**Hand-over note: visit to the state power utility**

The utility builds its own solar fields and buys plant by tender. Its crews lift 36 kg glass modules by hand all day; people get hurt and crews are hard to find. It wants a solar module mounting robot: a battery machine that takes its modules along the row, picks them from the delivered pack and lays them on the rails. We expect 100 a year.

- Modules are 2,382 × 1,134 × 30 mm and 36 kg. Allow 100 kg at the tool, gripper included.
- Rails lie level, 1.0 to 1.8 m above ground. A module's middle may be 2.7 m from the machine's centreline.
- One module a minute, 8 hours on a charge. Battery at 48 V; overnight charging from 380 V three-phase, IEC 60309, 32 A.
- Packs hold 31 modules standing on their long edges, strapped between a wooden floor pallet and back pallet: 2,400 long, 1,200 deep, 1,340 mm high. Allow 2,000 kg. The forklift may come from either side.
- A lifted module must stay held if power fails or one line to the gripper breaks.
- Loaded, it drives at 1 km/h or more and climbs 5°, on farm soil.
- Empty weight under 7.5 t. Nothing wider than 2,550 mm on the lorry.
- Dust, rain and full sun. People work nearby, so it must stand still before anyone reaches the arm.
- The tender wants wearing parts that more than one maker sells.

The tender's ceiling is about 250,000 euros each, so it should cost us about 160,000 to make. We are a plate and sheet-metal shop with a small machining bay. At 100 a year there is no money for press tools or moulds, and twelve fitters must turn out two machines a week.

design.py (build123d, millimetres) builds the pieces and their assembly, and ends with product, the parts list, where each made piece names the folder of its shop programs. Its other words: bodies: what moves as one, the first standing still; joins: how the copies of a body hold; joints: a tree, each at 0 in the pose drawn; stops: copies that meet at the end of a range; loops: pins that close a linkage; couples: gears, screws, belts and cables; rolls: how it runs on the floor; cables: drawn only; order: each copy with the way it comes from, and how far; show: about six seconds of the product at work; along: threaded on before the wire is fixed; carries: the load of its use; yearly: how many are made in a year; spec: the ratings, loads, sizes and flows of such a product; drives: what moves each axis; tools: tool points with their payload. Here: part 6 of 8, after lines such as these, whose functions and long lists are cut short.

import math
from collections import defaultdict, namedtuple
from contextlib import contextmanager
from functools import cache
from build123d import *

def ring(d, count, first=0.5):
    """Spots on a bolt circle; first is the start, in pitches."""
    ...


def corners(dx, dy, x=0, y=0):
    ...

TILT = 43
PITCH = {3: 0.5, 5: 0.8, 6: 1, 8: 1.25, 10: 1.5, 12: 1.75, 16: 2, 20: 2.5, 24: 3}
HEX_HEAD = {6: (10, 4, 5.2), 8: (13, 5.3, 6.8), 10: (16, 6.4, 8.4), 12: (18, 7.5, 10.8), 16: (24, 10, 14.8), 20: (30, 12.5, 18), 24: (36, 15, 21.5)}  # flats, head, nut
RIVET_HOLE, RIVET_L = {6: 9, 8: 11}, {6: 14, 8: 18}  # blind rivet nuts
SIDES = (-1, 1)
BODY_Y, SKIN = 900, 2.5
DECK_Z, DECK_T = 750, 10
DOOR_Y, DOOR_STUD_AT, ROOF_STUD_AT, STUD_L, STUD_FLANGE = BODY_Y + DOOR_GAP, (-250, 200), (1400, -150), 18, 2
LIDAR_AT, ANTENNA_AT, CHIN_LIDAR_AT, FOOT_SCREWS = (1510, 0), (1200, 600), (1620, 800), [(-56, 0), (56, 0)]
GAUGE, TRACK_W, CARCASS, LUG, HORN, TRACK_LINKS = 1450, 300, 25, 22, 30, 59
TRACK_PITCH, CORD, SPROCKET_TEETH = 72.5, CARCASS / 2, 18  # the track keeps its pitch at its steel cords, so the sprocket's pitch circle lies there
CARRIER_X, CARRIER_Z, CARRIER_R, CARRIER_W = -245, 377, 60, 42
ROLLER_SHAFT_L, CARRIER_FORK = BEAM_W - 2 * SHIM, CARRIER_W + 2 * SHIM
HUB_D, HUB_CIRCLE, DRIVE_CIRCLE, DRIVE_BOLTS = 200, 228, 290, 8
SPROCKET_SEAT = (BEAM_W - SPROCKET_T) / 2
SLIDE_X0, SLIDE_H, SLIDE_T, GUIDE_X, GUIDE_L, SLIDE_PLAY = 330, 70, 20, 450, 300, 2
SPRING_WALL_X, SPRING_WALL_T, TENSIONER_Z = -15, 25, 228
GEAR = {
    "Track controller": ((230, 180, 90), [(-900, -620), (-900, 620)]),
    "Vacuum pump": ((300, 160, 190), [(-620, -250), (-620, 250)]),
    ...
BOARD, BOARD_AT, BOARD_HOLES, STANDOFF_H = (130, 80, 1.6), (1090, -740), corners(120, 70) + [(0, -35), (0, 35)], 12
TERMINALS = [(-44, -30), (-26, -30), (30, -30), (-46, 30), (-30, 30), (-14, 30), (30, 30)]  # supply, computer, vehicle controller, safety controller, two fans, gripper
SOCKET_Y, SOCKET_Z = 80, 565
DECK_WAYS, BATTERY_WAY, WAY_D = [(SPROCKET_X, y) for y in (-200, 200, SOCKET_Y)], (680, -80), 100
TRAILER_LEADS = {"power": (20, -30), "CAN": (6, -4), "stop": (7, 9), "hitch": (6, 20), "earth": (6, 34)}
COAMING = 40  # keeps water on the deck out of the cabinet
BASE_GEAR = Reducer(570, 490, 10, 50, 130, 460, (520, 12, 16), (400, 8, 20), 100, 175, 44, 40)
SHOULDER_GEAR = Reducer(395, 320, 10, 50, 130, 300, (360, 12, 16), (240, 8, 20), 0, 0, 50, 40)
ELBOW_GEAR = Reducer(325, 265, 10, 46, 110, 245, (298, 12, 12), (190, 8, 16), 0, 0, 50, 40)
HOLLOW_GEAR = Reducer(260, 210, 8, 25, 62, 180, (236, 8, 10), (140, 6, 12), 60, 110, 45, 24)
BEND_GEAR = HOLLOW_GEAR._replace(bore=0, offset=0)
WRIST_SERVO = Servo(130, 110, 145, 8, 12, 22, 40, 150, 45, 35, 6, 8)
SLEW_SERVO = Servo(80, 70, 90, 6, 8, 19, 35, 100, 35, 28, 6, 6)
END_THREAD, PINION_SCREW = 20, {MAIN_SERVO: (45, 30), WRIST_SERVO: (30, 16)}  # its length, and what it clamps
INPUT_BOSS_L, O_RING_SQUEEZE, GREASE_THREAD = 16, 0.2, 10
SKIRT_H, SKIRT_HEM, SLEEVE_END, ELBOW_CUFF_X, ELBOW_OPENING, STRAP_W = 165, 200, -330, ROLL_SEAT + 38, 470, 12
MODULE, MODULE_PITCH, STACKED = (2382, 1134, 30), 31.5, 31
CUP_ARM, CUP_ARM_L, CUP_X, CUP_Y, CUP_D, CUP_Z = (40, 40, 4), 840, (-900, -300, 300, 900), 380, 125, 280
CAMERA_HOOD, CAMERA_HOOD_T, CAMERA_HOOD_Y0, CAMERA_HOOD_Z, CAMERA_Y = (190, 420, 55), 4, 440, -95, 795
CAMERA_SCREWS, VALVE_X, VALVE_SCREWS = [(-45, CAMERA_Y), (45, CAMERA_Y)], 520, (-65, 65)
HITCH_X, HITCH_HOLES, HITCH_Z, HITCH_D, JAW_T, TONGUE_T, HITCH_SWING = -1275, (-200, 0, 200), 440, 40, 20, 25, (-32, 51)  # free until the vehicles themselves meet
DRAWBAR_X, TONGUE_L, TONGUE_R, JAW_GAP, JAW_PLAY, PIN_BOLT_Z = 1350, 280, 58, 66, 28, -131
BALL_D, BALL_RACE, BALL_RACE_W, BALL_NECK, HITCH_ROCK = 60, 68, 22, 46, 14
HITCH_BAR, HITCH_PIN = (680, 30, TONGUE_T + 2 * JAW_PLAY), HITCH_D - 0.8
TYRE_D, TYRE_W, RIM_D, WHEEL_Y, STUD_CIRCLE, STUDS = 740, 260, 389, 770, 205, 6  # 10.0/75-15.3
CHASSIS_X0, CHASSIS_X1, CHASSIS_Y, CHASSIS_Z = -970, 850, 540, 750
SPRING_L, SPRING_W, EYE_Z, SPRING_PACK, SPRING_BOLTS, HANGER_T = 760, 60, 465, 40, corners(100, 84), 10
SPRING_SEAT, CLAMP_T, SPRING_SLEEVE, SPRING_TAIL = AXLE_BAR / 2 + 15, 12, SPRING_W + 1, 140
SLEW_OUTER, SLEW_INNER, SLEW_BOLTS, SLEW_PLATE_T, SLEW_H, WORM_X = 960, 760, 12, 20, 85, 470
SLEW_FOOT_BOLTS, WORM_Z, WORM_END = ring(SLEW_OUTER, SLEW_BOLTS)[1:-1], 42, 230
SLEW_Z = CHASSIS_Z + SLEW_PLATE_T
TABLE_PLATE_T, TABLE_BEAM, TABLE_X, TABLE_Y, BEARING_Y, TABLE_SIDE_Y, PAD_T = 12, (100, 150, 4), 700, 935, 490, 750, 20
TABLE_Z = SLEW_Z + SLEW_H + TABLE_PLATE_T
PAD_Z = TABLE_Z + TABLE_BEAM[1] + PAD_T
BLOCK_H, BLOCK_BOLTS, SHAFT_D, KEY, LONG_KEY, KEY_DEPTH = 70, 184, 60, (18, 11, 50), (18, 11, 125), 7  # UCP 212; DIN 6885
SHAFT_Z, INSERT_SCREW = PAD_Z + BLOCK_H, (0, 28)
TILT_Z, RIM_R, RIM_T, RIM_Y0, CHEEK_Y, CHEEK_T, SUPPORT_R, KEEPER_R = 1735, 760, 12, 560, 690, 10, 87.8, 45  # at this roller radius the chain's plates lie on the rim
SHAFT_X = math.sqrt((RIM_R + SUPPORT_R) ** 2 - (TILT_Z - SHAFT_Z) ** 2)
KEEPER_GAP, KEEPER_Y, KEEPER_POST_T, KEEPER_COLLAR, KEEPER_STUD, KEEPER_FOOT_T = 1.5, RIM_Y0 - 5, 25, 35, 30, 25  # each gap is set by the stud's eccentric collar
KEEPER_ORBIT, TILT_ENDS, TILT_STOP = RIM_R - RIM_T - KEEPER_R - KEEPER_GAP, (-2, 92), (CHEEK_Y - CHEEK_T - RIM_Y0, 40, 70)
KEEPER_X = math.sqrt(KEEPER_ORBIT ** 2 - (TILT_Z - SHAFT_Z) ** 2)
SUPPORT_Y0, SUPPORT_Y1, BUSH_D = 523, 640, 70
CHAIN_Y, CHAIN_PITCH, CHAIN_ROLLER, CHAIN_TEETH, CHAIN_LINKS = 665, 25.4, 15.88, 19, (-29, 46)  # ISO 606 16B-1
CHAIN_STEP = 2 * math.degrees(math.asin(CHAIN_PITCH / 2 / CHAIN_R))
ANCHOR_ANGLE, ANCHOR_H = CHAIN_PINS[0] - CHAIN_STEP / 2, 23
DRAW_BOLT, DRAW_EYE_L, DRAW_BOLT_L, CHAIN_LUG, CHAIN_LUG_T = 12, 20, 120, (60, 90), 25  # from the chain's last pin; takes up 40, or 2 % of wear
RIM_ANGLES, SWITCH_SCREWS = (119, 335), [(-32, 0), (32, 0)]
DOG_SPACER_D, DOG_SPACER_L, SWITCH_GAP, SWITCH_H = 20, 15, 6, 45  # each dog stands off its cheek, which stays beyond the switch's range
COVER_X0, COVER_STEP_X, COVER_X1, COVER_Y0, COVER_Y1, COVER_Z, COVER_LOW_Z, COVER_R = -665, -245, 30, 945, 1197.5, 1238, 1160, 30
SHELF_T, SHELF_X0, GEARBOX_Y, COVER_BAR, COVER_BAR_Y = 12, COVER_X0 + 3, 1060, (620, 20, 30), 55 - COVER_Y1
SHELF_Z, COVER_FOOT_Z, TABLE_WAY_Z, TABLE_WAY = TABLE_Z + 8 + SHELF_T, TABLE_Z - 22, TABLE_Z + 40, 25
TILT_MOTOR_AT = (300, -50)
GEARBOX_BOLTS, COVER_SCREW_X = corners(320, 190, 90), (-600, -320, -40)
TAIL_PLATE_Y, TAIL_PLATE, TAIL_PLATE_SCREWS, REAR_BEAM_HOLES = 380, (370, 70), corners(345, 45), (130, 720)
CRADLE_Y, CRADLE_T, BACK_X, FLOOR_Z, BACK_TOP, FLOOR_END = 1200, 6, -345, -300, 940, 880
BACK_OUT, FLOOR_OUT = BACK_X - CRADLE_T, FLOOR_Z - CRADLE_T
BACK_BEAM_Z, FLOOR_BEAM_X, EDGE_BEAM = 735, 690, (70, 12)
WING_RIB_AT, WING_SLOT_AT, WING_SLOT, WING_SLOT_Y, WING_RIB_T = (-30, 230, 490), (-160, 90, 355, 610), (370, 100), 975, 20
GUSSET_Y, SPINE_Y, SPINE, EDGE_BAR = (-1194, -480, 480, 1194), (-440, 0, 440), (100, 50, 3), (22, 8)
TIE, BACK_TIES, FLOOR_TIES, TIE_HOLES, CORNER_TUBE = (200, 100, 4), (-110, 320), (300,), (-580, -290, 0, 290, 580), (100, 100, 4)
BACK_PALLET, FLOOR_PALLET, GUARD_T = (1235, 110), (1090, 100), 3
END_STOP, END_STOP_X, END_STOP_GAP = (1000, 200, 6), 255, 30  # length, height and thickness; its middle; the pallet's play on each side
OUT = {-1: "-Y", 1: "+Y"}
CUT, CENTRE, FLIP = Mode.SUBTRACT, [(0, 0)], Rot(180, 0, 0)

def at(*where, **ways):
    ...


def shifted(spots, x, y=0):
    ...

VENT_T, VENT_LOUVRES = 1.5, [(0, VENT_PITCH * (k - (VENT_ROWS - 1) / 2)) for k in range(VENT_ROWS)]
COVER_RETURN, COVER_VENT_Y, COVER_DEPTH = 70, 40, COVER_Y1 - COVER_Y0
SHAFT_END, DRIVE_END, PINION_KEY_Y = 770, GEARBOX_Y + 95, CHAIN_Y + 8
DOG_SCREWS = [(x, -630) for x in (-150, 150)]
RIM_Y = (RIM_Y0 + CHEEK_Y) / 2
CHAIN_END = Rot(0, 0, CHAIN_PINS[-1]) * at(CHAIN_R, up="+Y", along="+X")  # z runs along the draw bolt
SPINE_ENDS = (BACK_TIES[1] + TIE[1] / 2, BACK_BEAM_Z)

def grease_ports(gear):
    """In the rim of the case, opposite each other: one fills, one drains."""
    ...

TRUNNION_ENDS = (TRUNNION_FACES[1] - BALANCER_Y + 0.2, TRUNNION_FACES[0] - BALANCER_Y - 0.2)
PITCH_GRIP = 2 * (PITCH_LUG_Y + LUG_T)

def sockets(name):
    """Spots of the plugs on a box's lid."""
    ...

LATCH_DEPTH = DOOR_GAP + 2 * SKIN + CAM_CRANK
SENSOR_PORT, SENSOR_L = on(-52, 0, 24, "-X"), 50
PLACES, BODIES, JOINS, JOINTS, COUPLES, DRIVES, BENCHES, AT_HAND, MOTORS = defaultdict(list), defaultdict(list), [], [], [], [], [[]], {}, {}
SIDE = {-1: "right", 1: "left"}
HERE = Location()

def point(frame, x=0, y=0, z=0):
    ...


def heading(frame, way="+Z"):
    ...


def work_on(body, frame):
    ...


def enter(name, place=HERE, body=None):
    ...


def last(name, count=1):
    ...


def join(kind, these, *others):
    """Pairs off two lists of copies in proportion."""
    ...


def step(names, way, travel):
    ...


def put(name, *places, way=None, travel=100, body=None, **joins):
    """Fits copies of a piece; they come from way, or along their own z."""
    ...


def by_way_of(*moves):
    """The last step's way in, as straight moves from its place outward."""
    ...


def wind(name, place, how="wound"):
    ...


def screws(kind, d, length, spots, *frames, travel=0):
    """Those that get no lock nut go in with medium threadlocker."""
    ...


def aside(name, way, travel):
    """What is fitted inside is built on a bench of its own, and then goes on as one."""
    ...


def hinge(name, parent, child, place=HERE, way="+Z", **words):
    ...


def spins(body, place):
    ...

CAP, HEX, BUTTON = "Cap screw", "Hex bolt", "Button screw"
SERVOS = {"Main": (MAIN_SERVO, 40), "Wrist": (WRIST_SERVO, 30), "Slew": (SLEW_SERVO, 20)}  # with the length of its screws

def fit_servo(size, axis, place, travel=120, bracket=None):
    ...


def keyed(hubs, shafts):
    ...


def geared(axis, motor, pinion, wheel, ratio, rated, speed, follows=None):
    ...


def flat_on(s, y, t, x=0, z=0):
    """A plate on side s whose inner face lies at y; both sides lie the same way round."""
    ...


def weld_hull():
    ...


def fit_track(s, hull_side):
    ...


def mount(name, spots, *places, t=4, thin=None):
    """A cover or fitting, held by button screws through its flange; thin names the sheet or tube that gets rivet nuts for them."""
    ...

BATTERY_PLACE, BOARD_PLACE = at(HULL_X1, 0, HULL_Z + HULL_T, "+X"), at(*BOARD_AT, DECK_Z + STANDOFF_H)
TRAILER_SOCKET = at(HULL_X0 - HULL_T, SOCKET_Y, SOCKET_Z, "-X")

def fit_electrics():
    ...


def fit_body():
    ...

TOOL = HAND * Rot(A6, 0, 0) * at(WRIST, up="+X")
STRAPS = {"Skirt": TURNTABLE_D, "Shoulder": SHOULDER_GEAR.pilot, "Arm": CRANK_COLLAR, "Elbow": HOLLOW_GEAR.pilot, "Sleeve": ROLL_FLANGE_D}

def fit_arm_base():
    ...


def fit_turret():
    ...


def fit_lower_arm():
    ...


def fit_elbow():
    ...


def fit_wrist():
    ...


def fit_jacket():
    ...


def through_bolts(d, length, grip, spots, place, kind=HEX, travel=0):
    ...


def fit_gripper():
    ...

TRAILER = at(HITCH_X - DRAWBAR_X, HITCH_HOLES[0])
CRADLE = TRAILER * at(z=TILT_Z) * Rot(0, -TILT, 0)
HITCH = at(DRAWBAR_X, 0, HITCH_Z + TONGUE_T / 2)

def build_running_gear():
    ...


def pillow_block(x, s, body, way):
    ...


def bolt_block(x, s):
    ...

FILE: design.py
def fit_table():
    worm_seat, middle = at(WORM_X, WORM_END, SLEW_Z + WORM_Z, "+Y"), TABLE_Z + TABLE_BEAM[1] / 2
    hinge("slew", "chassis", "table", at(z=SLEW_Z), range=[-180, 180])
    _, wheel, worm = step([enter("Slew housing", at(z=SLEW_Z)), enter("Slew ring", at(z=SLEW_Z), "table"), enter("Slew worm", worm_seat, "slew rotor")], "+Z", 100)
    screws(HEX, 16, 40, SLEW_FOOT_BOLTS, at(z=SLEW_Z + 20))
    motor = fit_servo("Slew", "slew", worm_seat)
    keyed([worm], motor[1:2])
    geared("slew", motor, worm, wheel, 3500, 3300, 5)
    work_on("table", TRAILER)
    with aside("table", "+Z", 100):
        beams = put("Table beam", *[at(0, s * BEARING_Y, middle) for s in SIDES], weld=put("Table plate", at(z=TABLE_Z - TABLE_PLATE_T)))
        ends = [put(name, at(s * (TABLE_X - TABLE_BEAM[0] / 2), 0, middle, along="-Y"), travel=160, weld=beams)[0] for s, name in zip(SIDES, ("Rear beam", "Front beam"))]
        sides = put("Table beam", *[at(0, s * TABLE_SIDE_Y, middle) for s in SIDES], travel=160)
        join("weld", sides, ends, ends[::-1])
        put("Beam cap", *[at(i * (TABLE_X - TABLE_BEAM[0] / 2), s * y, middle, OUT[s]) for i, y in zip(SIDES, (TABLE_Y, TABLE_SIDE_Y + TABLE_BEAM[0] / 2)) for s in SIDES], weld=ends)
        put("Bearing pad", *[at(0, s * BEARING_Y, PAD_Z - PAD_T) for s in SIDES], weld=beams)
        shelf = put("Gearbox shelf", at(-SHAFT_X, -GEARBOX_Y, SHELF_Z - SHELF_T), way="-Y", travel=200, weld=sides[:1] + ends[:1])
        put("Cover bar", at(COVER_SCREW_X[1], COVER_BAR_Y, COVER_FOOT_Z + COVER_BAR[2] / 2), way="-Z", weld=shelf)
        put("Cable bush", *[Rot(0, 0, turn) * at(0, -y - s * TABLE_BEAM[0] / 2, TABLE_WAY_Z, OUT[s]) for turn in (0, 180) for s, y in zip(SIDES, (TABLE_SIDE_Y, BEARING_Y))], travel=110)
        # The right switch sees its dog when the modules stand upright, the left one when they lie flat
        mount("Proximity switch", SWITCH_SCREWS, *[Rot(0, 0, turn) * at(0, -TABLE_SIDE_Y, TABLE_Z + TABLE_BEAM[1]) for turn in (0, 180)], thin=sides)
    screws(HEX, 16, 40, ring(SLEW_INNER, SLEW_BOLTS), at(z=TABLE_Z))
    mount("Tail plate", TAIL_PLATE_SCREWS, *[at(-TABLE_X, s * TAIL_PLATE_Y, middle, "-X") for s in SIDES], t=SKIN, thin=ends[:1])
    for name, x in (("Idle shaft", SHAFT_X), ("Drive shaft", -SHAFT_X)):
        body = spins(name.lower(), at(x, 0, SHAFT_Z, "-Y"))
        key = lambda y, kind="Key": put(kind, at(x, y, SHAFT_Z + SHAFT_D / 2 - KEY_DEPTH, along="+Y"), body=body)
        with aside(body, "+Z", 100):
            shaft = put(name, at(x, 0, SHAFT_Z, along="+Y"), body=body)
            for s in SIDES:
                pillow_block(x, s, body, OUT[s])
                place = at(x, s * (SUPPORT_Y0 + 0.5), SHAFT_Z, OUT[s])
                wheel = spins(f"{SIDE[s]} {'front' if x > 0 else 'rear'} support", place)
                with aside(wheel, OUT[s], 660):
                    put("Roller bush", place, travel=130, body=wheel, press=put("Support roller", place, body=wheel))
                if x > 0:
                    put("Shaft collar", at(x, s * SUPPORT_Y1, SHAFT_Z, OUT[s]), body=body, clamp=shaft)
                else:
                    key(s * PINION_KEY_Y)
                    put("Chain sprocket", at(x, s * CHAIN_Y, SHAFT_Z, "-Y"), way=OUT[s], travel=540, body=body, clamp=shaft)
        for s in SIDES:
            bolt_block(x, s)
    box = at(-SHAFT_X, -GEARBOX_Y, SHAFT_Z, "-Y")
    nose = box * at(*TILT_MOTOR_AT, up="+X")
    key(-GEARBOX_Y, "Long key")
    with aside("tilt drive", "-Y", 260):
        _, wheel, pinion = step([enter("Tilt gearbox", box), enter("Tilt output", box, body), enter("Tilt input", nose, "tilt rotor")], "+Z", 100)
        motor = fit_servo("Wrist", "tilt", nose)
    keyed([pinion], motor[1:2])
    screws(CAP, 12, 30, GEARBOX_BOLTS, at(-SHAFT_X, -GEARBOX_Y, SHELF_Z + 20))
    COUPLES.append({"follows": "tilt rotor", "drive": body, "ratio": 160, "between": [pinion, wheel], "unit": True})
    DRIVES.append({"joint": "tilt", "by": motor[:2], "rated": 9000, "peak": 14000, "speed": 8, "brake": True})
    with aside("drive cover", "-Y", 300):
        seam = at(COVER_STEP_X, -COVER_Y1, COVER_FOOT_Z)
        cover = put("Gear cover", seam)
        put("Cover vent", at(COVER_X0, (COVER_VENT_Y - COVER_Y0 - COVER_Y1) / 2, (COVER_FOOT_Z + COVER_Z) / 2, "-X"), weld=cover)
        put("Gear cover end", at(COVER_X0 - VENT_T, -COVER_Y1, COVER_FOOT_Z, "+X"), way="-X", weld=cover)
        put("Cover step", at(COVER_STEP_X - SKIN, -COVER_Y1, COVER_LOW_Z + SKIN, "+X"), weld=cover)
        put("Motor cover", seam, way="+X", weld=cover)
        put("Motor cover end", at(COVER_X1, -COVER_Y1, COVER_FOOT_Z, "+X"), weld=last("Motor cover"))
    screws(BUTTON, 6, 12, [(x, 0) for x in COVER_SCREW_X], at(0, COVER_BAR_Y, COVER_FOOT_Z - SKIN, "-Z"))
    for x in (KEEPER_X, -KEEPER_X):
        for s in SIDES:
            with aside(f"{SIDE[s]} {'front' if x > 0 else 'rear'} keeper block", "+Z", 100):
                foot = put("Keeper foot", at(x, s * BEARING_Y, PAD_Z) * Rot(0, 0, 90 - 90 * s))
                put("Keeper post", at(x, s * (KEEPER_Y - KEEPER_POST_T), SHAFT_Z, OUT[s]), way="+Z", weld=foot)
            bolt_block(x, s)


def tilt_stop(s, end, tilt):
    """A block inside the rim, which meets the keeper at that end of the table at this tilt."""
    length, width, height = TILT_STOP
    angle = math.degrees(math.asin(KEEPER_X / KEEPER_ORBIT) + math.asin((KEEPER_R + width / 2) / KEEPER_ORBIT))
    return Rot(0, tilt - end * angle, 0) * at(0, s * (RIM_Y0 + length / 2), height / 2 - math.sqrt((RIM_R - RIM_T) ** 2 - width ** 2 / 4), along="+Y")

def fit_cradle():
    """It stands upright only to take a strapped pack; once the straps are cut, the controller keeps it leaning back by 20 degrees or more, and frees the tracks only from 43."""
    work_on("cradle", CRADLE)
    hinge("tilt", "table", "cradle", way="-Y", range=[angle - TILT for angle in TILT_ENDS])
    work_on("cradle", TRAILER)
    with aside("cradle", tuple(Vector(SHAFT_X, 0, TILT_Z - SHAFT_Z).normalized()), 600):
        work_on("cradle", CRADLE)
        floor = put("Floor plate", at(z=FLOOR_OUT))
        back = put("Back plate", at(BACK_OUT, up="+X"), way="-X", weld=floor)
        put("Corner tube", at(BACK_X + CORNER_TUBE[0] / 2, 0, FLOOR_Z + CORNER_TUBE[1] / 2, along="+Y"), weld=floor + back)
        put("End stop", *[at(END_STOP_X, s * CRADLE_Y, FLOOR_Z) * Rot(0, 0, 90 - 90 * s) for s in SIDES], travel=220, weld=floor)
        ties = []
        for sheet, face, edge, spots in ((floor, at(z=FLOOR_OUT, up="-Z"), FLOOR_BEAM_X, FLOOR_TIES), (back, at(BACK_OUT, up="-X", along="+Z"), BACK_BEAM_Z, BACK_TIES)):
            work_on("cradle", CRADLE * face)
            ties += put("Cross tie", *[at(u, 0, TIE[0] / 2, "+X", "-Y") for u in spots], way="+Z", weld=sheet)
            put("Edge beam", at(edge, 0, EDGE_BEAM[0] / 2, "+X"), way="+Z", weld=sheet)
            put("Gusset", *[at(edge + EDGE_BEAM[1], y + 6, 0, "-Y") for y in GUSSET_Y], way="+Z", weld=sheet)
            put("Edge bar", *[at(edge - (FLOOR_BEAM_X - BACK_X) / 2, s * CRADLE_Y, EDGE_BAR[0] / 2, OUT[-s]) for s in SIDES], way="+Z", weld=sheet)
        put("Spine", *[at(sum(SPINE_ENDS) / 2, y, SPINE[1] / 2) for y in SPINE_Y], travel=220, weld=back)
        work_on("cradle", CRADLE)
        for s in SIDES:
            chain = at(y=s * CHAIN_Y, up="-Y")
            with aside(f"{SIDE[s]} rocker", (-0.707, 0, -0.707), 600):
                cheek = put("Cheek", flat_on(s, CHEEK_Y - CHEEK_T, CHEEK_T), weld=floor + back + ties)
                put("Rim", at(y=s * RIM_Y, up="-Y"), way=OUT[-s], weld=cheek)
                put("Tilt stop", *[tilt_stop(s, i, angle) for i, angle in zip((1, -1), TILT_ENDS)], way=OUT[-s], travel=140, weld=cheek)
                join("weld", last("Tilt stop", 2), last("Rim"))
                put("Chain lug", chain * CHAIN_END * at(up="-Y"), way=tuple(heading(CRADLE * chain * CHAIN_END, "+X")), weld=last("Rim"))
            for sheet, face in ((floor, at(z=FLOOR_OUT, up="-Z", along="-X")), (back, at(BACK_OUT, up="-X", along="+Z"))):
                spots = [u * (1 if sheet is back else -1) - s * WING_RIB_T / 2 for u in WING_RIB_AT]
                join("weld", put("Wing rib", *[face * at(u, s * CHEEK_Y, 0, "+X" if s > 0 else "-X") for u in spots], way=tuple(heading(CRADLE * face))), sheet, cheek)
            wind("Rim chain", chain)
            screws(CAP, 12, 35, CENTRE, chain * Rot(0, 0, ANCHOR_ANGLE) * at(RIM_R + ANCHOR_H, up="+X"))
            for z in (0, HEX_HEAD[DRAW_BOLT][2]):
                put(f"Nut M{DRAW_BOLT}", chain * CHAIN_END * at(z=CHAIN_LUG[1] + z), travel=40)
        for s, turn in zip(SIDES, (0, 90)):
            face = Rot(0, turn, 0) * at(y=s * CHEEK_Y, up=OUT[s])
            put("Dog spacer", *[face * at(*spot) for spot in DOG_SCREWS])
            put("Switch dog", face * at(0, DOG_SCREWS[0][1], DOG_SPACER_L))
            screws(HEX, 8, 30, DOG_SCREWS, face * at(z=DOG_SPACER_L + CRADLE_T))
    COUPLES.append({"follows": "drive shaft", "drive": "tilt", "ratio": -360 / CHAIN_STEP / CHAIN_TEETH, "between": ["Chain sprocket-1", "Rim chain-1"]})
    work_on("table", TRAILER)
    for k, (end, x) in enumerate((("front", KEEPER_X), ("rear", -KEEPER_X))):
        for i, s in enumerate(SIDES, 1):
            COUPLES.append({"follows": f"{SIDE[s]} {end} support", "drive": "tilt", "between": [f"Support roller-{2 * k + i}", f"Rim-{i}"], "friction": True})
            place = at(x, s * KEEPER_Y, SHAFT_Z, OUT[s])
            step([enter("Keeper stud", place), enter("Keeper roller", place, spins(f"{SIDE[s]} {end} keeper", place))], OUT[s], 60)
            by_way_of((0, 60 * s, 0), (-x / 2, 0, 30), (0, -300 * s, 0), (KEEPER_X - x / 2, 0, 0), (0, 0, 70), (1000, 0, 0))
            put("Keeper nut", place * at(z=-KEEPER_POST_T, up="-Z"))
            by_way_of((0, -240 * s, 0), (KEEPER_X - x, 0, 0), (0, 0, 100), (1000, 0, 0))


def hitch_trailer():
    work_on("bogie", TRAILER)
    # The ball and the drawbar's hinge let each vehicle follow its own ground.
    hinge("hitch", "crawler", "drawbar", HITCH, type="ball", range={"tilt": [-HITCH_ROCK, HITCH_ROCK], "lean": [-HITCH_ROCK, HITCH_ROCK], "turn": list(HITCH_SWING)})
    with aside("trailer", "-X", 600):
        build_running_gear()
        fit_table()
        fit_cradle()
    work_on("crawler", TRAILER * at(DRAWBAR_X, 0, HITCH_Z + TONGUE_T + JAW_PLAY + JAW_T))
    put("Hitch pin", travel=115, rests=last("Hitch jaw"))
    through_bolts(8, 55, HITCH_PIN, CENTRE, at(0, -HITCH_PIN / 2, PIN_BOLT_Z, "-Y"))


def guard_corners(place, levels):
    """Card corners on the modules at these heights of a pack."""
    for turn, (x, y) in zip((0, 270, 90, 180), corners(*MODULE[:2])):
        way = tuple(heading(AT_HAND["frame"] * place * Rot(0, 0, turn + 45), "-X"))
        put("Corner guard", *[place * Pos(x, y, z) * Rot(0, 0, turn) for z in levels], way=way)


def lay_module(place, way):
    with aside(f"module {len(PLACES['Module frame']) + 1}", way, 100):
        parts = step([enter("Module frame", place), enter("Module glass", place), enter("Module cells", place * at(z=3))], way, 100)
        join("glue", parts[1:2], parts[::2])
        guard_corners(place, [0])
    return parts


def load_modules():
    work_on("cradle", CRADLE)
    x, z = BACK_X + BACK_PALLET[1], FLOOR_Z + FLOOR_PALLET[1]
    pallets = put("Floor pallet", at(x - 5 + FLOOR_PALLET[0] / 2, 0, FLOOR_Z, along="+Y"), rests=last("Floor plate"))
    pallets += put("Back pallet", at(BACK_X, 0, z + BACK_PALLET[0] / 2, "+X"), rests=last("Back plate"))
    pack = at(x, 0, z + GUARD_T + MODULE[1] / 2, "+X")
    with aside("pack", "+Z", 200):
        stack = put("Module stack", pack, rests=pallets[1:])
        guard_corners(pack, [k * MODULE_PITCH for k in range(2, STACKED - 2, 2)])
    join("rests", lay_module(pack * at(z=(STACKED - 1) * MODULE_PITCH + MODULE[2], up="-Z"), "+X")[:1], stack)
    work_on("gripper", TOOL)
    lay_module(at(z=CUP_Z), "+Z")


for pair in zip(SIDES, weld_hull()):
    fit_track(*pair)
for stage in (fit_electrics, fit_arm_base, fit_body, fit_turret, fit_lower_arm, fit_elbow, fit_wrist, fit_jacket, fit_gripper, hitch_trailer, load_modules):
    stage()


# Parts list

WHITE, GREEN, BLACK, ORANGE, RED, YELLOW, GREY = [f"{colour} paint" for colour in ("#e9e7e0", "#3f8a1e", "#1c1c1e", "#ff7a35", "#d8281c", "#f0a020", "#8d9296")]
STEEL, ZINC, RUBBER, PLASTIC = "steel", "zinc steel", "black rubber", "black plastic"
PIECES = {}


def made(material, finish, names, **words):
    PIECES.update({name: {"folder": name.lower().replace(" ", "_"), "material": material, "finish": finish, **words} for name in names.split(", ")})


def bought(article, finish, material, grams, **words):
    """grams: the parts of the article, each with its mass."""
    PIECES.update({name: {"bought": article, "finish": finish, "material": material, "grams": mass, **words} for name, mass in grams.items()})


def threaded(name, d, z0, z1, spots=CENTRE, place=HERE, male=False, pitch=None):
    PIECES[name].setdefault("threads", []).extend({"male": male, "d": d, "pitch": pitch or PITCH[d], "from": point(place, *spot, z0), "to": point(place, *spot, z1)} for spot in spots)


made("structural steel S355", GREEN, "Hull floor, Hull side, Bulkhead, Pedestal rib, Drive brace, Hull front, Hull rear, Hitch jaw, Hitch bar, Fork pocket, Ledge, Outrigger, Front outrigger, Deck rail, Lashing plate, Deck, "
     "Cabinet floor, Cabinet sill, Pedestal wall, Arm seat, Track stub, Belly guard, Pole hatch, Hood post, Hood bow, Hood ridge")
made("structural steel S355", BLACK, "Drive plate, Spring wall, Right track beam, Left track beam, Guide bar, Carrier lug, Idler slide, Yoke bridge")
made("wear steel 450 HB", BLACK, "Track sprocket")
made("steel DC01", RED, "Reflector bar")
made("steel DC01", WHITE, "Right middle hood, Left middle hood, Hood collar, Hood top, Right hood side, Left hood side, Service lid, Cabinet roof, Cabinet back, Right cabinet side, Left cabinet side, Cabinet door, Door vent, "
     "Gear cover, Gear cover end, Motor cover, Motor cover end, Cover step, Cover vent, Tail plate")
made("FR4", "green plastic", "Interface board")
made("mild steel S235", WHITE, "Long upstand, Short upstand")
made("PA12", PLASTIC, "Scanner wedge")
made("ductile iron", ORANGE, "Arm base, Column, Lower arm")
made("aluminium A356", ORANGE, "Elbow housing, Forearm, Wrist housing")
made("structural steel S355", ORANGE, "Turntable")
made("steel DC01", ORANGE, "Shoulder cover, Elbow cover, Belt cover")
made("steel C45", "blackened steel", "Roll shaft")
made("alloy steel 42CrMo4", "blackened steel", "Crank pin")  # from quenched and tempered bar
made("aluminium 7075-T6", "aluminium", "Roll flange, Tool flange")
made("steel C45", ZINC, "Support roller")
made("structural steel S355", GREEN, "Keeper foot, Keeper post")
made("mild steel S235", ZINC, "Trunnion washer, Crank washer, Spring clamp, Forearm bracket, Wrist bracket")
made("fabric", "#ff7a35 plastic", "Jacket skirt, Turret jacket, Turret gusset, Arm jacket, Arm gusset, Elbow jacket, Elbow gusset, Upper sleeve, Lower sleeve, Skirt cuff, Elbow cuff, Sleeve cuff")
made("aluminium 6061-T6", "aluminium", "Flange adapter, Spigot ring, Gripper beam, Cup arm, Camera boom")
made("aluminium 5052-H32", WHITE, "Camera mast, Camera hood")
made("structural steel S355", WHITE, "Bumper, Corner plate, Tow lug, Lug plate, Low rail, Low cross, Bogie plate, Drawbar, Drawbar ear, Drawbar lug, Stop bar, Towing eye, Spring hanger, Slotted hanger, Top rail, Cross rail, Slew plate, Steering plate, Steering peg, Post, Tail arch, "
     "Table plate, Table beam, Rear beam, Front beam, Beam cap, Bearing pad, Gearbox shelf, Cover bar, "
     "Floor plate, Back plate, Corner tube, Cross tie, Edge beam, Gusset, Edge bar, Spine, Cheek, Rim, Chain lug, Wing rib, Switch dog, Tilt stop, End stop, Chassis lug")
made("hardened shaft steel", STEEL, "Drive shaft, Idle shaft")

STANDARDS = {CAP: "ISO4762", HEX: "ISO4017", BUTTON: "ISO7380", "Nut": "ISO4032", "Lock nut": "ISO7040", "Washer": "ISO7089", "Set screw": "ISO4026"}
PIECES.update({name: {"bought": name.replace(kind, standard)} for name in PLACES for kind, standard in STANDARDS.items() if name.startswith(kind + " M")})
PIECES.update({"Column dowel": {"bought": "ISO2338 12x40"}, "Set screw": {"bought": "ISO4026 M6x8"}, "Tool dowel": {"bought": "ISO2338 10x30"}, "Roll bearing inner ring": {"bought": "BEARING 6805"}, "Roll bearing outer ring": {"bought": "BEARING 6805"}})
for rivet_d, rivet_l in RIVET_L.items():
    bought(f"blind rivet nut M{rivet_d}, knurled, thin head, grip to suit the wall", ZINC, STEEL, {f"Rivet nut M{rivet_d}": rivet_d - 2})
    threaded(f"Rivet nut M{rivet_d}", rivet_d, 0, -rivet_l)

bought("sealed track roller 150 x 210, with shaft", BLACK, STEEL, {"Track roller": 11000, "Track roller shaft": 2100})
bought("sealed carrier roller 120 x 40, with shaft", BLACK, STEEL, {"Carrier roller": 3100, "Carrier roller shaft": 200})
bought("laminated stainless shim 17 x 40, peeled to suit", STEEL, "stainless steel 304", {"Shim 16": 24})
bought("laminated stainless shim 13 x 24, peeled to suit", STEEL, "stainless steel 304", {"Shim 12": 8})
bought("track idler 336, with shaft and bearings", BLACK, "mild steel S235", {"Idler": 21000, "Idler shaft": 2300})
bought("track tensioner: grease cylinder, stroke 75, with recoil spring, preload 24 kN, recoil 40", BLACK, STEEL, {"Tensioner": 13000})
bought("track drive: motor 48 V 4 kW with brake, encoder and planetary reducer 130:1", BLACK, STEEL, {"Track motor": 46000, "Track rotor": 10000, "Track hub": 36000})
bought(f"rubber track belt {TRACK_W} x {TRACK_PITCH} x {TRACK_LINKS}, steel corded", RUBBER, "rubber NR", {"Rubber track": 135000})
bought("hitch pin 40 with T handle", RED, STEEL, {"Hitch pin": 2400})
bought("sealed spherical plain bearing 40 x 68 for a towing eye, inner ring 80 long", STEEL, STEEL, {"Hitch ball": 520, "Hitch race": 160})
bought("fitted bolt 30 x 190 with M24 end", ZINC, STEEL, {"Drawbar bolt": 1400})
bought("graphite-plugged bronze bush 30 x 38 x 25", "bronze", "phosphor bronze", {"Drawbar bush": 90})
bought("clevis safety hook 5 t with screw pin", RED, STEEL, {"Safety hook": 2600, "Shackle pin": 750})
bought("LiFePO4 battery 48 V 400 Ah with BMS protection, thermistor, fuse, CAN and touch-proof plug poles", GREY, STEEL, {"Battery": 220000})
bought("motor controller 48 V 250 A, CAN, with brake output", "aluminium", "aluminium", {"Track controller": 4000})
bought("vacuum pump 48 V 400 W", GREY, "aluminium", {"Vacuum pump": 9000})
bought("vacuum tank 15 l with filter, check valve and vacuum switch", GREY, STEEL, {"Vacuum tank": 8000})
bought("six-axis robot controller 3 x 400 V 13 kVA with safety unit (safe stop, safe torque off, safe axis limits), braking resistor and fans", GREY, STEEL, {"Arm controller": 120000})
bought("inverter 48 V to 3 x 400 V 15 kVA with insulation monitor and fans", GREY, STEEL, {"Inverter": 85000})
bought("battery charger 3 x 380 V to 48 V 100 A, CAN, with 30 mA residual-current breaker", "aluminium", "aluminium", {"Charger": 12000})
bought("distribution box 48 V 500 A with main fuse, two unswitched and six switched fused ways, precharge and two contactors in series with mirror contacts", GREY, STEEL, {"Distribution box": 18000})
bought("DC-DC converter 48 V to 24 V 25 A", "aluminium", "aluminium", {"Converter": 1600})
bought("fanless vision computer 24 V 90 W with PoE switch", BLACK, "aluminium", {"Vision computer": 3500})
bought("vehicle controller 24 V, CAN, with inclinometer", BLACK, "aluminium", {"Vehicle controller": 1300})
bought("safety controller 24 V in IP65 case, category 4, PL e: pulse-tested inputs, force-guided outputs, monitored reset, contactor feedback, CAN and safety bus", YELLOW, "aluminium", {"Safety controller": 1800})
bought("safety laser scanner 24 V 4 W, PL d, with contour output, panel mounting", PLASTIC, "aluminium", {"Gap scanner": 650})
bought("service panel with two capped sockets and a lamp 24 V", GREY, "PA6", {"Service panel": 180})
bought("flanged cover IP65, 150 x 100 x 75, with foamed-in gasket and seven cable glands", GREY, "PC V0", {"Board cover": 260})
bought("filter fan 24 V 12 W, 160 m3/h", PLASTIC, "ABS", {"Filter fan": 900})
bought("earth terminal bar 175 x 20 x 8", "brass", "brass", {"Earth bar": 230})
bought("hexagon spacer M3 x 12, male and female", "brass", "brass", {"Board spacer": 2})
bought("outdoor safety lidar 24 V 8 W, 275 degrees, PL d, with switched fields and data output", PLASTIC, "aluminium", {"Chin lidar": 700})
bought("spinning lidar, PoE 12 W", PLASTIC, "aluminium", {"Roof lidar": 950})
bought("GNSS antenna with receiver, PoE 3 W", "white plastic", "ABS", {"Antenna": 200})
bought("radio remote receiver 24 V 5 W with two-channel stop and reset outputs, IP65, on a base gasket", GREY, "ABS", {"Radio box": 2200})
bought("emergency stop button 22 mm, two NC contacts, with nut", "#d8281c plastic", "PA6", {"Stop button": 50, "Stop button nut": 3})
bought("yellow backing disc 60 for a 22 mm button", "#f0c020 plastic", "PA6", {"Stop button disc": 5})
bought("control panel 24 V with charge gauge and start, hold and reset buttons", WHITE, "ABS", {"Control panel": 800})
bought("flanged hybrid socket 48 V 80 A with earth, CAN, safety bus and two-channel stop contacts", GREY, "PA6", {"Trailer socket": 350})
bought("flanged inlet IEC 60309 3P+N+E 32 A with plug-present switch", "#d8281c plastic", "PA6", {"Charging inlet": 350})
bought("lockable battery isolator switch 48 V 500 A", "#d8281c plastic", "PA6", {"Main switch": 600})
bought("powder extinguisher 2 kg", RED, STEEL, {"Extinguisher": 3200, "Extinguisher valve": 300})
bought("lockable quarter-turn door latch 135, with detent and cam", BLACK, "zinc", {"Handle plate": 90, "Door handle": 150})
bought("lockable quarter-turn door latch 135, with detent and cam", ZINC, STEEL, {"Latch cam": 65})
bought("weld-on lift-off flag hinge 16 x 100", WHITE, "mild steel S235", {"Hinge pin": 100, "Hinge socket": 95})
bought("self-adhesive EPDM sponge seal 15 x 6", RUBBER, "foam", {"Door seal": 40})
bought("self-adhesive EPDM sponge tape 20 x 4", RUBBER, "foam", {"Lid seal": 45})
bought("self-adhesive EPDM sponge tape 30 x 4", RUBBER, "foam", {"Hatch seal": 18})
bought("self-adhesive EPDM T strip 16 x 4 x 125", "white plastic", "rubber EPDM", {"Rear seam seal": 4})
bought("self-adhesive EPDM T strip 16 x 4 x 370", "white plastic", "rubber EPDM", {"Front seam seal": 13})
bought("self-adhesive EPDM sponge tape 80 x 4 x 1770", RUBBER, "foam", {"Bow tape": 85})
bought("self-adhesive EPDM sponge tape 80 x 4 x 140", RUBBER, "foam", {"Ridge tape": 7})
bought("filter mat G4, 10 thick, with adhesive border", "white plastic", "felt", {"Filter mat": 40})
bought("blanking plug 25", RUBBER, "rubber EPDM", {"Hood plug": 18})
bought("flanged weld stud M6 x 16", STEEL, "mild steel S235", {"Weld stud": 6})
bought("ring cable lug M6, 10 mm2", ZINC, "copper", {"Earth lug": 5})
bought("extinguisher clip bracket", BLACK, STEEL, {"Extinguisher holder": 600})

for size, article, masses in (("Main", "400 V 7 kW 33 N m", (19000, 8000, 4500, 600)), ("Wrist", "400 V 2.5 kW 9.5 N m", (6800, 2700, 1900, 350)), ("Slew", "400 V 0.75 kW 2.4 N m", (1800, 750, 600, 150))):
    bought(f"AC servo motor {article} with 24 V brake and absolute encoder", BLACK, STEEL, {f"{size} servo {part}": mass for part, mass in zip(("stator", "rotor", "brake", "encoder"), masses)})
bought("hollow cycloidal reducer 570, 220:1, sealed, with main bearings", STEEL, STEEL, {"Base reducer case": 40000, "Base reducer output": 125000, "Base input gear": 900})
bought("cycloidal reducer 395, 260:1, sealed, with main bearings", STEEL, STEEL, {"Shoulder reducer case": 23000, "Shoulder reducer output": 68000, "Shoulder input gear": 900})
bought("cycloidal reducer 325, 220:1, sealed, with main bearings", STEEL, STEEL, {"Elbow reducer case": 16000, "Elbow reducer output": 38000, "Elbow input gear": 900})
bought("hollow cycloidal reducer 260, 170:1 or 120:1, sealed, with main bearings", STEEL, STEEL, {"Wrist reducer case": 8000, "Wrist reducer output": 11000, "Wrist input gear": 200})
bought("cycloidal reducer 260, 170:1, sealed, with main bearings and input shaft", STEEL, STEEL, {"Bend reducer case": 8000, "Bend reducer output": 12000, "Bend input shaft": 400})
for gear_name, ring_grams in (("Base", 2), ("Shoulder", 9), ("Elbow", 7), ("Wrist", 0.5)):
    bought(PIECES[f"{gear_name} reducer case"]["bought"], RUBBER, "rubber NBR", {f"{gear_name} O-ring": ring_grams})
bought("radial shaft seal DIN 3760 A 46 x 62 x 7", RUBBER, "rubber NBR", {"Main shaft seal": 14})
bought("radial shaft seal DIN 3760 A 32 x 42 x 7", RUBBER, "rubber NBR", {"Wrist shaft seal": 7})
bought("grease nipple DIN 71412 A M10 x 1", ZINC, STEEL, {"Grease nipple": 8})
bought("screw plug DIN 908 M10 x 1, with thread sealant", ZINC, STEEL, {"Drain plug": 8})
bought("hydropneumatic counterbalance cylinder 50/32 x 320, end-cushioned, with two 1 l accumulators, 160 to 206 bar, pulls 18.5 to 24 kN", BLACK, STEEL, {"Balancer cylinder": 22000, "Balancer rod": 4000})
for strap_name, strap_d in STRAPS.items():
    bought(f"hook-and-loop webbing band {STRAP_W} x {round(math.pi * strap_d + 150, -2):.0f}", "#ff7a35 plastic", "fabric", {f"{strap_name} strap": round(strap_d / 20)})
bought("graphite-plugged bronze bush 70 x 85 x 45", "bronze", "phosphor bronze", {"Trunnion bush": 700})
bought("graphite-plugged bronze bush 50 x 60 x 40", "bronze", "phosphor bronze", {"Eye bush": 300})
bought("rubber-lined harness clip 40", ZINC, STEEL, {"Harness clip": 45})
for zip_name, zip_l in (("Turret", 2300), ("Arm", 4500), ("Elbow", 2200)):
    bought(f"open-ended coil zip no. 10, {zip_l} long", "#ff7a35 plastic", "fabric", {f"{zip_name} zip": zip_l // 40})
bought("graphite-plugged bronze bush 60 x 70 x 116", "bronze", "phosphor bronze", {"Roller bush": 1040})
bought("parallel key DIN 6885 6 x 6 x 25", STEEL, STEEL, {"Roll key": 7})
bought("belt tensioner: arm 35 with plain ball-bearing idler 38", STEEL, STEEL, {"Jockey arm": 150, "Jockey pulley": 90})
bought("rigid shaft coupling 22 x 62", STEEL, STEEL, {"Shaft coupling": 360})
bought("timing pulley HTD 5M, 44 teeth, keyed taper clamp bush 22", "aluminium", "aluminium", {"Pulley": 280})
bought("timing belt HTD 815-5M-25", RUBBER, "rubber CR", {"Timing belt": 90})
bought("suction cup 125 on sprung stem M16", ZINC, STEEL, {"Cup stem": 230})
bought("suction cup 125 on sprung stem M16", RUBBER, "rubber NBR", {"Suction cup": 170})
bought("vacuum solenoid valve 3/2, normally open, 24 V 5 W, with four-way manifold", PLASTIC, "aluminium", {"Vacuum valve": 550})
bought("vacuum sensor 0 to -1 bar, 24 V, 4 to 20 mA, M10 x 1", STEEL, STEEL, {"Vacuum sensor": 60})
bought("3D camera, PoE 15 W", BLACK, "aluminium", {"Camera": 850})

bought("trailer axle 70 square, 3 t, with six-stud hubs on tapered roller bearings", WHITE, STEEL, {"Axle": 66000})
bought("trailer axle 70 square, 3 t, with six-stud hubs on tapered roller bearings", YELLOW, STEEL, {"Wheel hub": 17000})
bought("wheel 9.00 x 15.3 with tyre 10.0/75-15.3", YELLOW, STEEL, {"Wheel rim": 19000})
bought("wheel 9.00 x 15.3 with tyre 10.0/75-15.3", "#4a4745 plastic", "rubber NR", {"Tyre": 24000})
bought("wheel nut M18 x 1.5", ZINC, STEEL, {"Wheel nut": 55})
bought("leaf spring pack 760 x 60, five leaves, 1.5 t", BLACK, STEEL, {"Leaf spring": 11000})
bought("ball bearing turntable 640", BLACK, STEEL, {"Lower steering ring": 10000, "Upper steering ring": 12000})
bought("slewing drive 1000: ball slewing ring with planetary and worm gearbox 3500:1", WHITE, STEEL, {"Slew housing": 72000, "Slew ring": 108000, "Slew worm": 7000})
bought("pillow block bearing UCP 212", GREEN, "cast iron", {"Pillow block": 4000, "Bearing insert": 1400})
bought("sealed cam follower 90 x 35 with eccentric collar, stud M30 x 1.5", STEEL, STEEL, {"Keeper stud": 1100, "Keeper roller": 900})
bought("lock nut M30 x 1.5", ZINC, STEEL, {"Keeper nut": 210})
bought("sleeve grommet 19 x 25 x 100", RUBBER, "rubber EPDM", {"Cable bush": 28})
bought("membrane grommet 100, one way", RUBBER, "rubber EPDM", {"Deck grommet": 35})
bought("membrane grommet 100, three ways", RUBBER, "rubber EPDM", {"Battery grommet": 35})
bought("membrane grommet 100, five ways", RUBBER, "rubber EPDM", {"Trailer grommet": 35})
bought("inductive proximity switch 24 V, 40 x 40, flush, range 15 mm", PLASTIC, "PA6", {"Proximity switch": 110})
bought("spacer sleeve 9 x 20 x 15", ZINC, STEEL, {"Dog spacer": 30})
bought("draw-wire sensor 24 V, 750 stroke, two channels, PL d, IP67", "aluminium", "aluminium", {"Wire sensor": 300})
bought("crimp eye M6 for 1 mm wire rope", STEEL, "stainless steel 304", {"Wire eye": 4})
bought("two-axis inclinometer 24 V, 0.1 degree, CAN, IP67, wall mounting", BLACK, "aluminium", {"Inclinometer": 220})
bought("grommet 6 x 16 x 12", RUBBER, "rubber EPDM", {"Lead grommet": 3})
bought("parallel key DIN 6885 18 x 11 x 125", STEEL, STEEL, {"Long key": 190})
bought("shaft collar 60, slit clamp", ZINC, STEEL, {"Shaft collar": 500})
bought("parallel key DIN 6885 18 x 11 x 50", STEEL, STEEL, {"Key": 70})
bought("chain sprocket 16B-1, 19 teeth, keyed taper clamp bush 60", "blackened steel", STEEL, {"Chain sprocket": 3200})
bought("roller chain 16B-1, 75 links, with an anchor block and an M12 draw bolt", "blackened steel", STEEL, {"Rim chain": 6000})
bought("helical bevel gearbox 160:1, 2700 N m, hollow shaft 60", GREY, "cast iron", {"Tilt gearbox": 72000, "Tilt output": 12000, "Tilt input": 1600})
bought("two-axis servo drive box, 48 V 80 A in, 400 V out, CAN, with brake outputs, safe torque off, safe position and safe inputs", WHITE, STEEL, {"Trailer box": 14000})
bought("flashing beacon 24 V 6 W", "#f0a020 plastic", "PC", {"Beacon": 450})
bought("emergency stop button in an IP65 box, two NC contacts", "#d8281c plastic", "PC", {"Trailer stop": 190})

bought("solar module 2382 x 1134 x 30, double glass", "aluminium", "aluminium", {"Module frame": 4000}, prop=True)
bought("solar module 2382 x 1134 x 30, double glass", "#c4c8d2 plastic", "glass", {"Module glass": 20000}, prop=True)
bought("solar module 2382 x 1134 x 30, double glass", "#0b0d1c plastic", "glass", {"Module cells": 12000}, prop=True)
bought("pack of 30 solar modules", "aluminium", "glass", {"Module stack": 1080000}, prop=True)
bought("card corner guard", "#d9a066 paint", "card", {"Corner guard": 15}, prop=True)
bought("wooden pallet 2400 x 1090", "pine", "pine", {"Floor pallet": 38000}, prop=True)
bought("wooden pallet 2400 x 1235", "pine", "pine", {"Back pallet": 42000}, prop=True)

for gear_name, gear_size in (("Base", BASE_GEAR), ("Shoulder", SHOULDER_GEAR), ("Elbow", ELBOW_GEAR), ("Wrist", HOLLOW_GEAR), ("Bend", BEND_GEAR)):
    threaded(f"{gear_name} reducer output", gear_size.out_bolts[2], gear_size.height, gear_size.height - 2 * gear_size.out_bolts[2], ring(*gear_size.out_bolts[:2]))
    for grease_port in grease_ports(gear_size):
        threaded(f"{gear_name} reducer case", GREASE_THREAD, 0, -GREASE_THREAD, place=grease_port, pitch=1)
threaded("Grease nipple", GREASE_THREAD, 0, -6, male=True, pitch=1)
threaded("Drain plug", GREASE_THREAD, 0, -8, male=True, pitch=1)
for shaft_end in (HERE, FLIP):
    threaded("Track roller shaft", 16, ROLLER_SHAFT_L / 2, ROLLER_SHAFT_L / 2 - 35, place=shaft_end)
threaded("Carrier roller shaft", 12, CARRIER_W / 2, -CARRIER_W / 2)
for size, (servo_size, _) in SERVOS.items():
    threaded(f"{size} servo rotor", servo_size.end, -servo_size.nose, END_THREAD - servo_size.nose)
threaded("Tensioner", 20, SLIDE_X0 - SPRING_WALL_X, SLIDE_X0 - SPRING_WALL_X + SLIDE_T, male=True)
threaded("Track hub", 12, SPROCKET_SEAT, SPROCKET_SEAT - 22, ring(HUB_CIRCLE, DRIVE_BOLTS))
threaded("Board spacer", 3, 0, -6, male=True)
threaded("Board spacer", 3, STANDOFF_H, 4)
threaded("Weld stud", 6, STUD_FLANGE, STUD_L, male=True)
threaded("Door handle", 6, -LATCH_DEPTH - 3.8, 0)
threaded("Stop button", 22, 0, -45, male=True, pitch=1)
threaded("Stop button nut", 22, 0, 6, pitch=1)
threaded("Shackle pin", 36, -44, -68, male=True, pitch=4)
threaded("Drawbar bolt", 24, 2 - PITCH_GRIP, -PITCH_GRIP - 36, male=True)
threaded("Safety hook", 36, -10.5, -34, place=at(up="+X"), pitch=4)
threaded("Balancer cylinder", 16, TRUNNION_ENDS[1], TRUNNION_ENDS[1] + 36)
threaded("Cup stem", 16, 0, -70, male=True)
threaded("Vacuum sensor", 10, 0, -8, male=True, pitch=1)
threaded("Vacuum valve", 10, 0, -10, place=SENSOR_PORT.location, pitch=1)
threaded("Camera", 6, 0, 12, shifted(CAMERA_SCREWS, 0, -CAMERA_Y))
threaded("Axle", 12, SPRING_SEAT, SPRING_SEAT - 16, [spot for s in SIDES for spot in shifted(SPRING_BOLTS, 0, s * CHASSIS_Y)])
threaded("Wheel hub", 18, 35, 72, ring(STUD_CIRCLE, STUDS), male=True, pitch=1.5)
threaded("Wheel nut", 18, 0, 18, pitch=1.5)
threaded("Bearing insert", 6, 38, SHAFT_D / 2, [INSERT_SCREW])
threaded("Keeper stud", KEEPER_STUD, 2 - KEEPER_POST_T, -56, male=True, pitch=1.5)
threaded("Keeper nut", KEEPER_STUD, 0, 24, pitch=1.5)
threaded("Rim chain", DRAW_BOLT, DRAW_EYE_L, DRAW_BOLT_L, place=CHAIN_END, male=True)
threaded("Trailer box", 6, 0, -12, FOOT_SCREWS)
threaded("Slew ring", 16, SLEW_H, SLEW_H - 34, ring(SLEW_INNER, SLEW_BOLTS))
threaded("Slew housing", SLEW_SERVO.bolt, 0, -16, ring(SLEW_SERVO.circle, 4), at(WORM_X, WORM_END, WORM_Z, "+Y"))
threaded("Tilt gearbox", WRIST_SERVO.bolt, 0, -22, ring(WRIST_SERVO.circle, 4), at(*TILT_MOTOR_AT, up="+X"))


# Cables and hoses. A route is a list of corners, each on a body.

CABLES, POWER, HOSE, EARTH = [], "#e8641e plastic", "#2a62c8 plastic", "#9ac02a plastic"


def via(*spots, body="crawler", frame=HERE):
    return [(body, (frame * Pos(*spot)).position) for spot in spots]


def cable(d, *routes, finish=RUBBER):
    """Straight runs, with each corner rounded as far as its neighbours leave room."""
    route = [corner for part in routes for corner in part]
    runs = [b[1] - a[1] for a, b in zip(route, route[1:])]
    needs = [0] + [5 * d * math.tan(math.radians(u.get_angle(v)) / 2) + 1 for u, v in zip(runs, runs[1:])] + [0]
    shares = [min(1, 0.98 * run.length / max(1, a + b)) for run, a, b in zip(runs, needs, needs[1:])]
    through = [(*route[0], runs[0])]
    for k, (body, p) in enumerate(route[1:-1]):
        back = needs[k + 1] * min(shares[k:k + 2])
        through += [(body, p - runs[k].normalized() * back, runs[k]), (body, p + runs[k + 1].normalized() * back, runs[k + 1])]
    through.append((*route[-1], runs[-1]))
    CABLES.append({"d": d, "finish": finish, "through": [[body, [round(v, 1) for v in p], [round(v, 3) for v in run.normalized()]] for body, p, run in through]})


def beside(route, offset):
    """The route of one cable in a bundle; offset is square to the first run."""
    offset, runs = Vector(offset), [(b[1] - a[1]).normalized() for a, b in zip(route, route[1:])]
    moved = [(route[0][0], route[0][1] + offset)]
    for (body, p), before, after in zip(route[1:], runs, runs[1:] + runs[-1:]):
        mitre = offset - before * (offset.dot(before + after) / before.dot(before + after))
        moved.append((body, p + mitre))
        offset = mitre - after * mitre.dot(after)
    return moved


def plug(name, k, z, copy=0):
    """From a box's plug straight up to z."""
    (x, y), = shifted([sockets(name)[k]], *GEAR[name][1][copy])
    return via((x, y, DECK_Z + GEAR[name][0][2] + 18), (x, y, z))


def into(*words):
    return plug(*words)[::-1]


def terminal(k, z):
    return via((*TERMINALS[k], BOARD[2] + 12), (*TERMINALS[k], z - DECK_Z - STANDOFF_H), frame=BOARD_PLACE)


def into_motor(axis, side=1, plug_side=1):
    """Sideways into the angled plug on a servo's encoder cap."""
    body, frame, servo = MOTORS[axis]
    x, z = plug_side * 0.22 * servo.square, servo.stack + servo.brake + servo.encoder - 4
    return via((x, side * (servo.square / 2 + 30), z), (x, side * 11, z), body=body, frame=frame)


def aft(s, lane, z):
    """From height z in the cabinet, down, over the coaming, and along the deck past the pedestal."""
    near, far, deck = s * (140 + 24 * lane), s * (430 + 24 * lane), DECK_Z + 20
    return via((860, near, z), (860, near, deck + COAMING), (600 + 12 * lane, near, deck + COAMING), (500 + 12 * lane, far, deck), (-420, far, deck))


def to_stern(lane, z, lead, depth):
    """Aft, and down through the trailer's grommet."""
    x, y = DECK_WAYS[2][0], SOCKET_Y + TRAILER_LEADS[lead][1]
    return aft(1, lane, z) + via((-800, 430 + 6 * lane, 790), (-820 - 6 * lane, y, 900), (x, y, 900), (x, y, depth))


def to_trailer(lane, z, lead):
    return to_stern(lane, z, lead, SOCKET_Z) + via((-TRAILER_LEADS[lead][1] / 2, 0, -30), frame=TRAILER_SOCKET)


def onto_lug(place, body="crawler"):
    return via((0, 70, 40), (0, 16, 40), (0, 16, STUD_FLANGE + 2), body=body, frame=place)
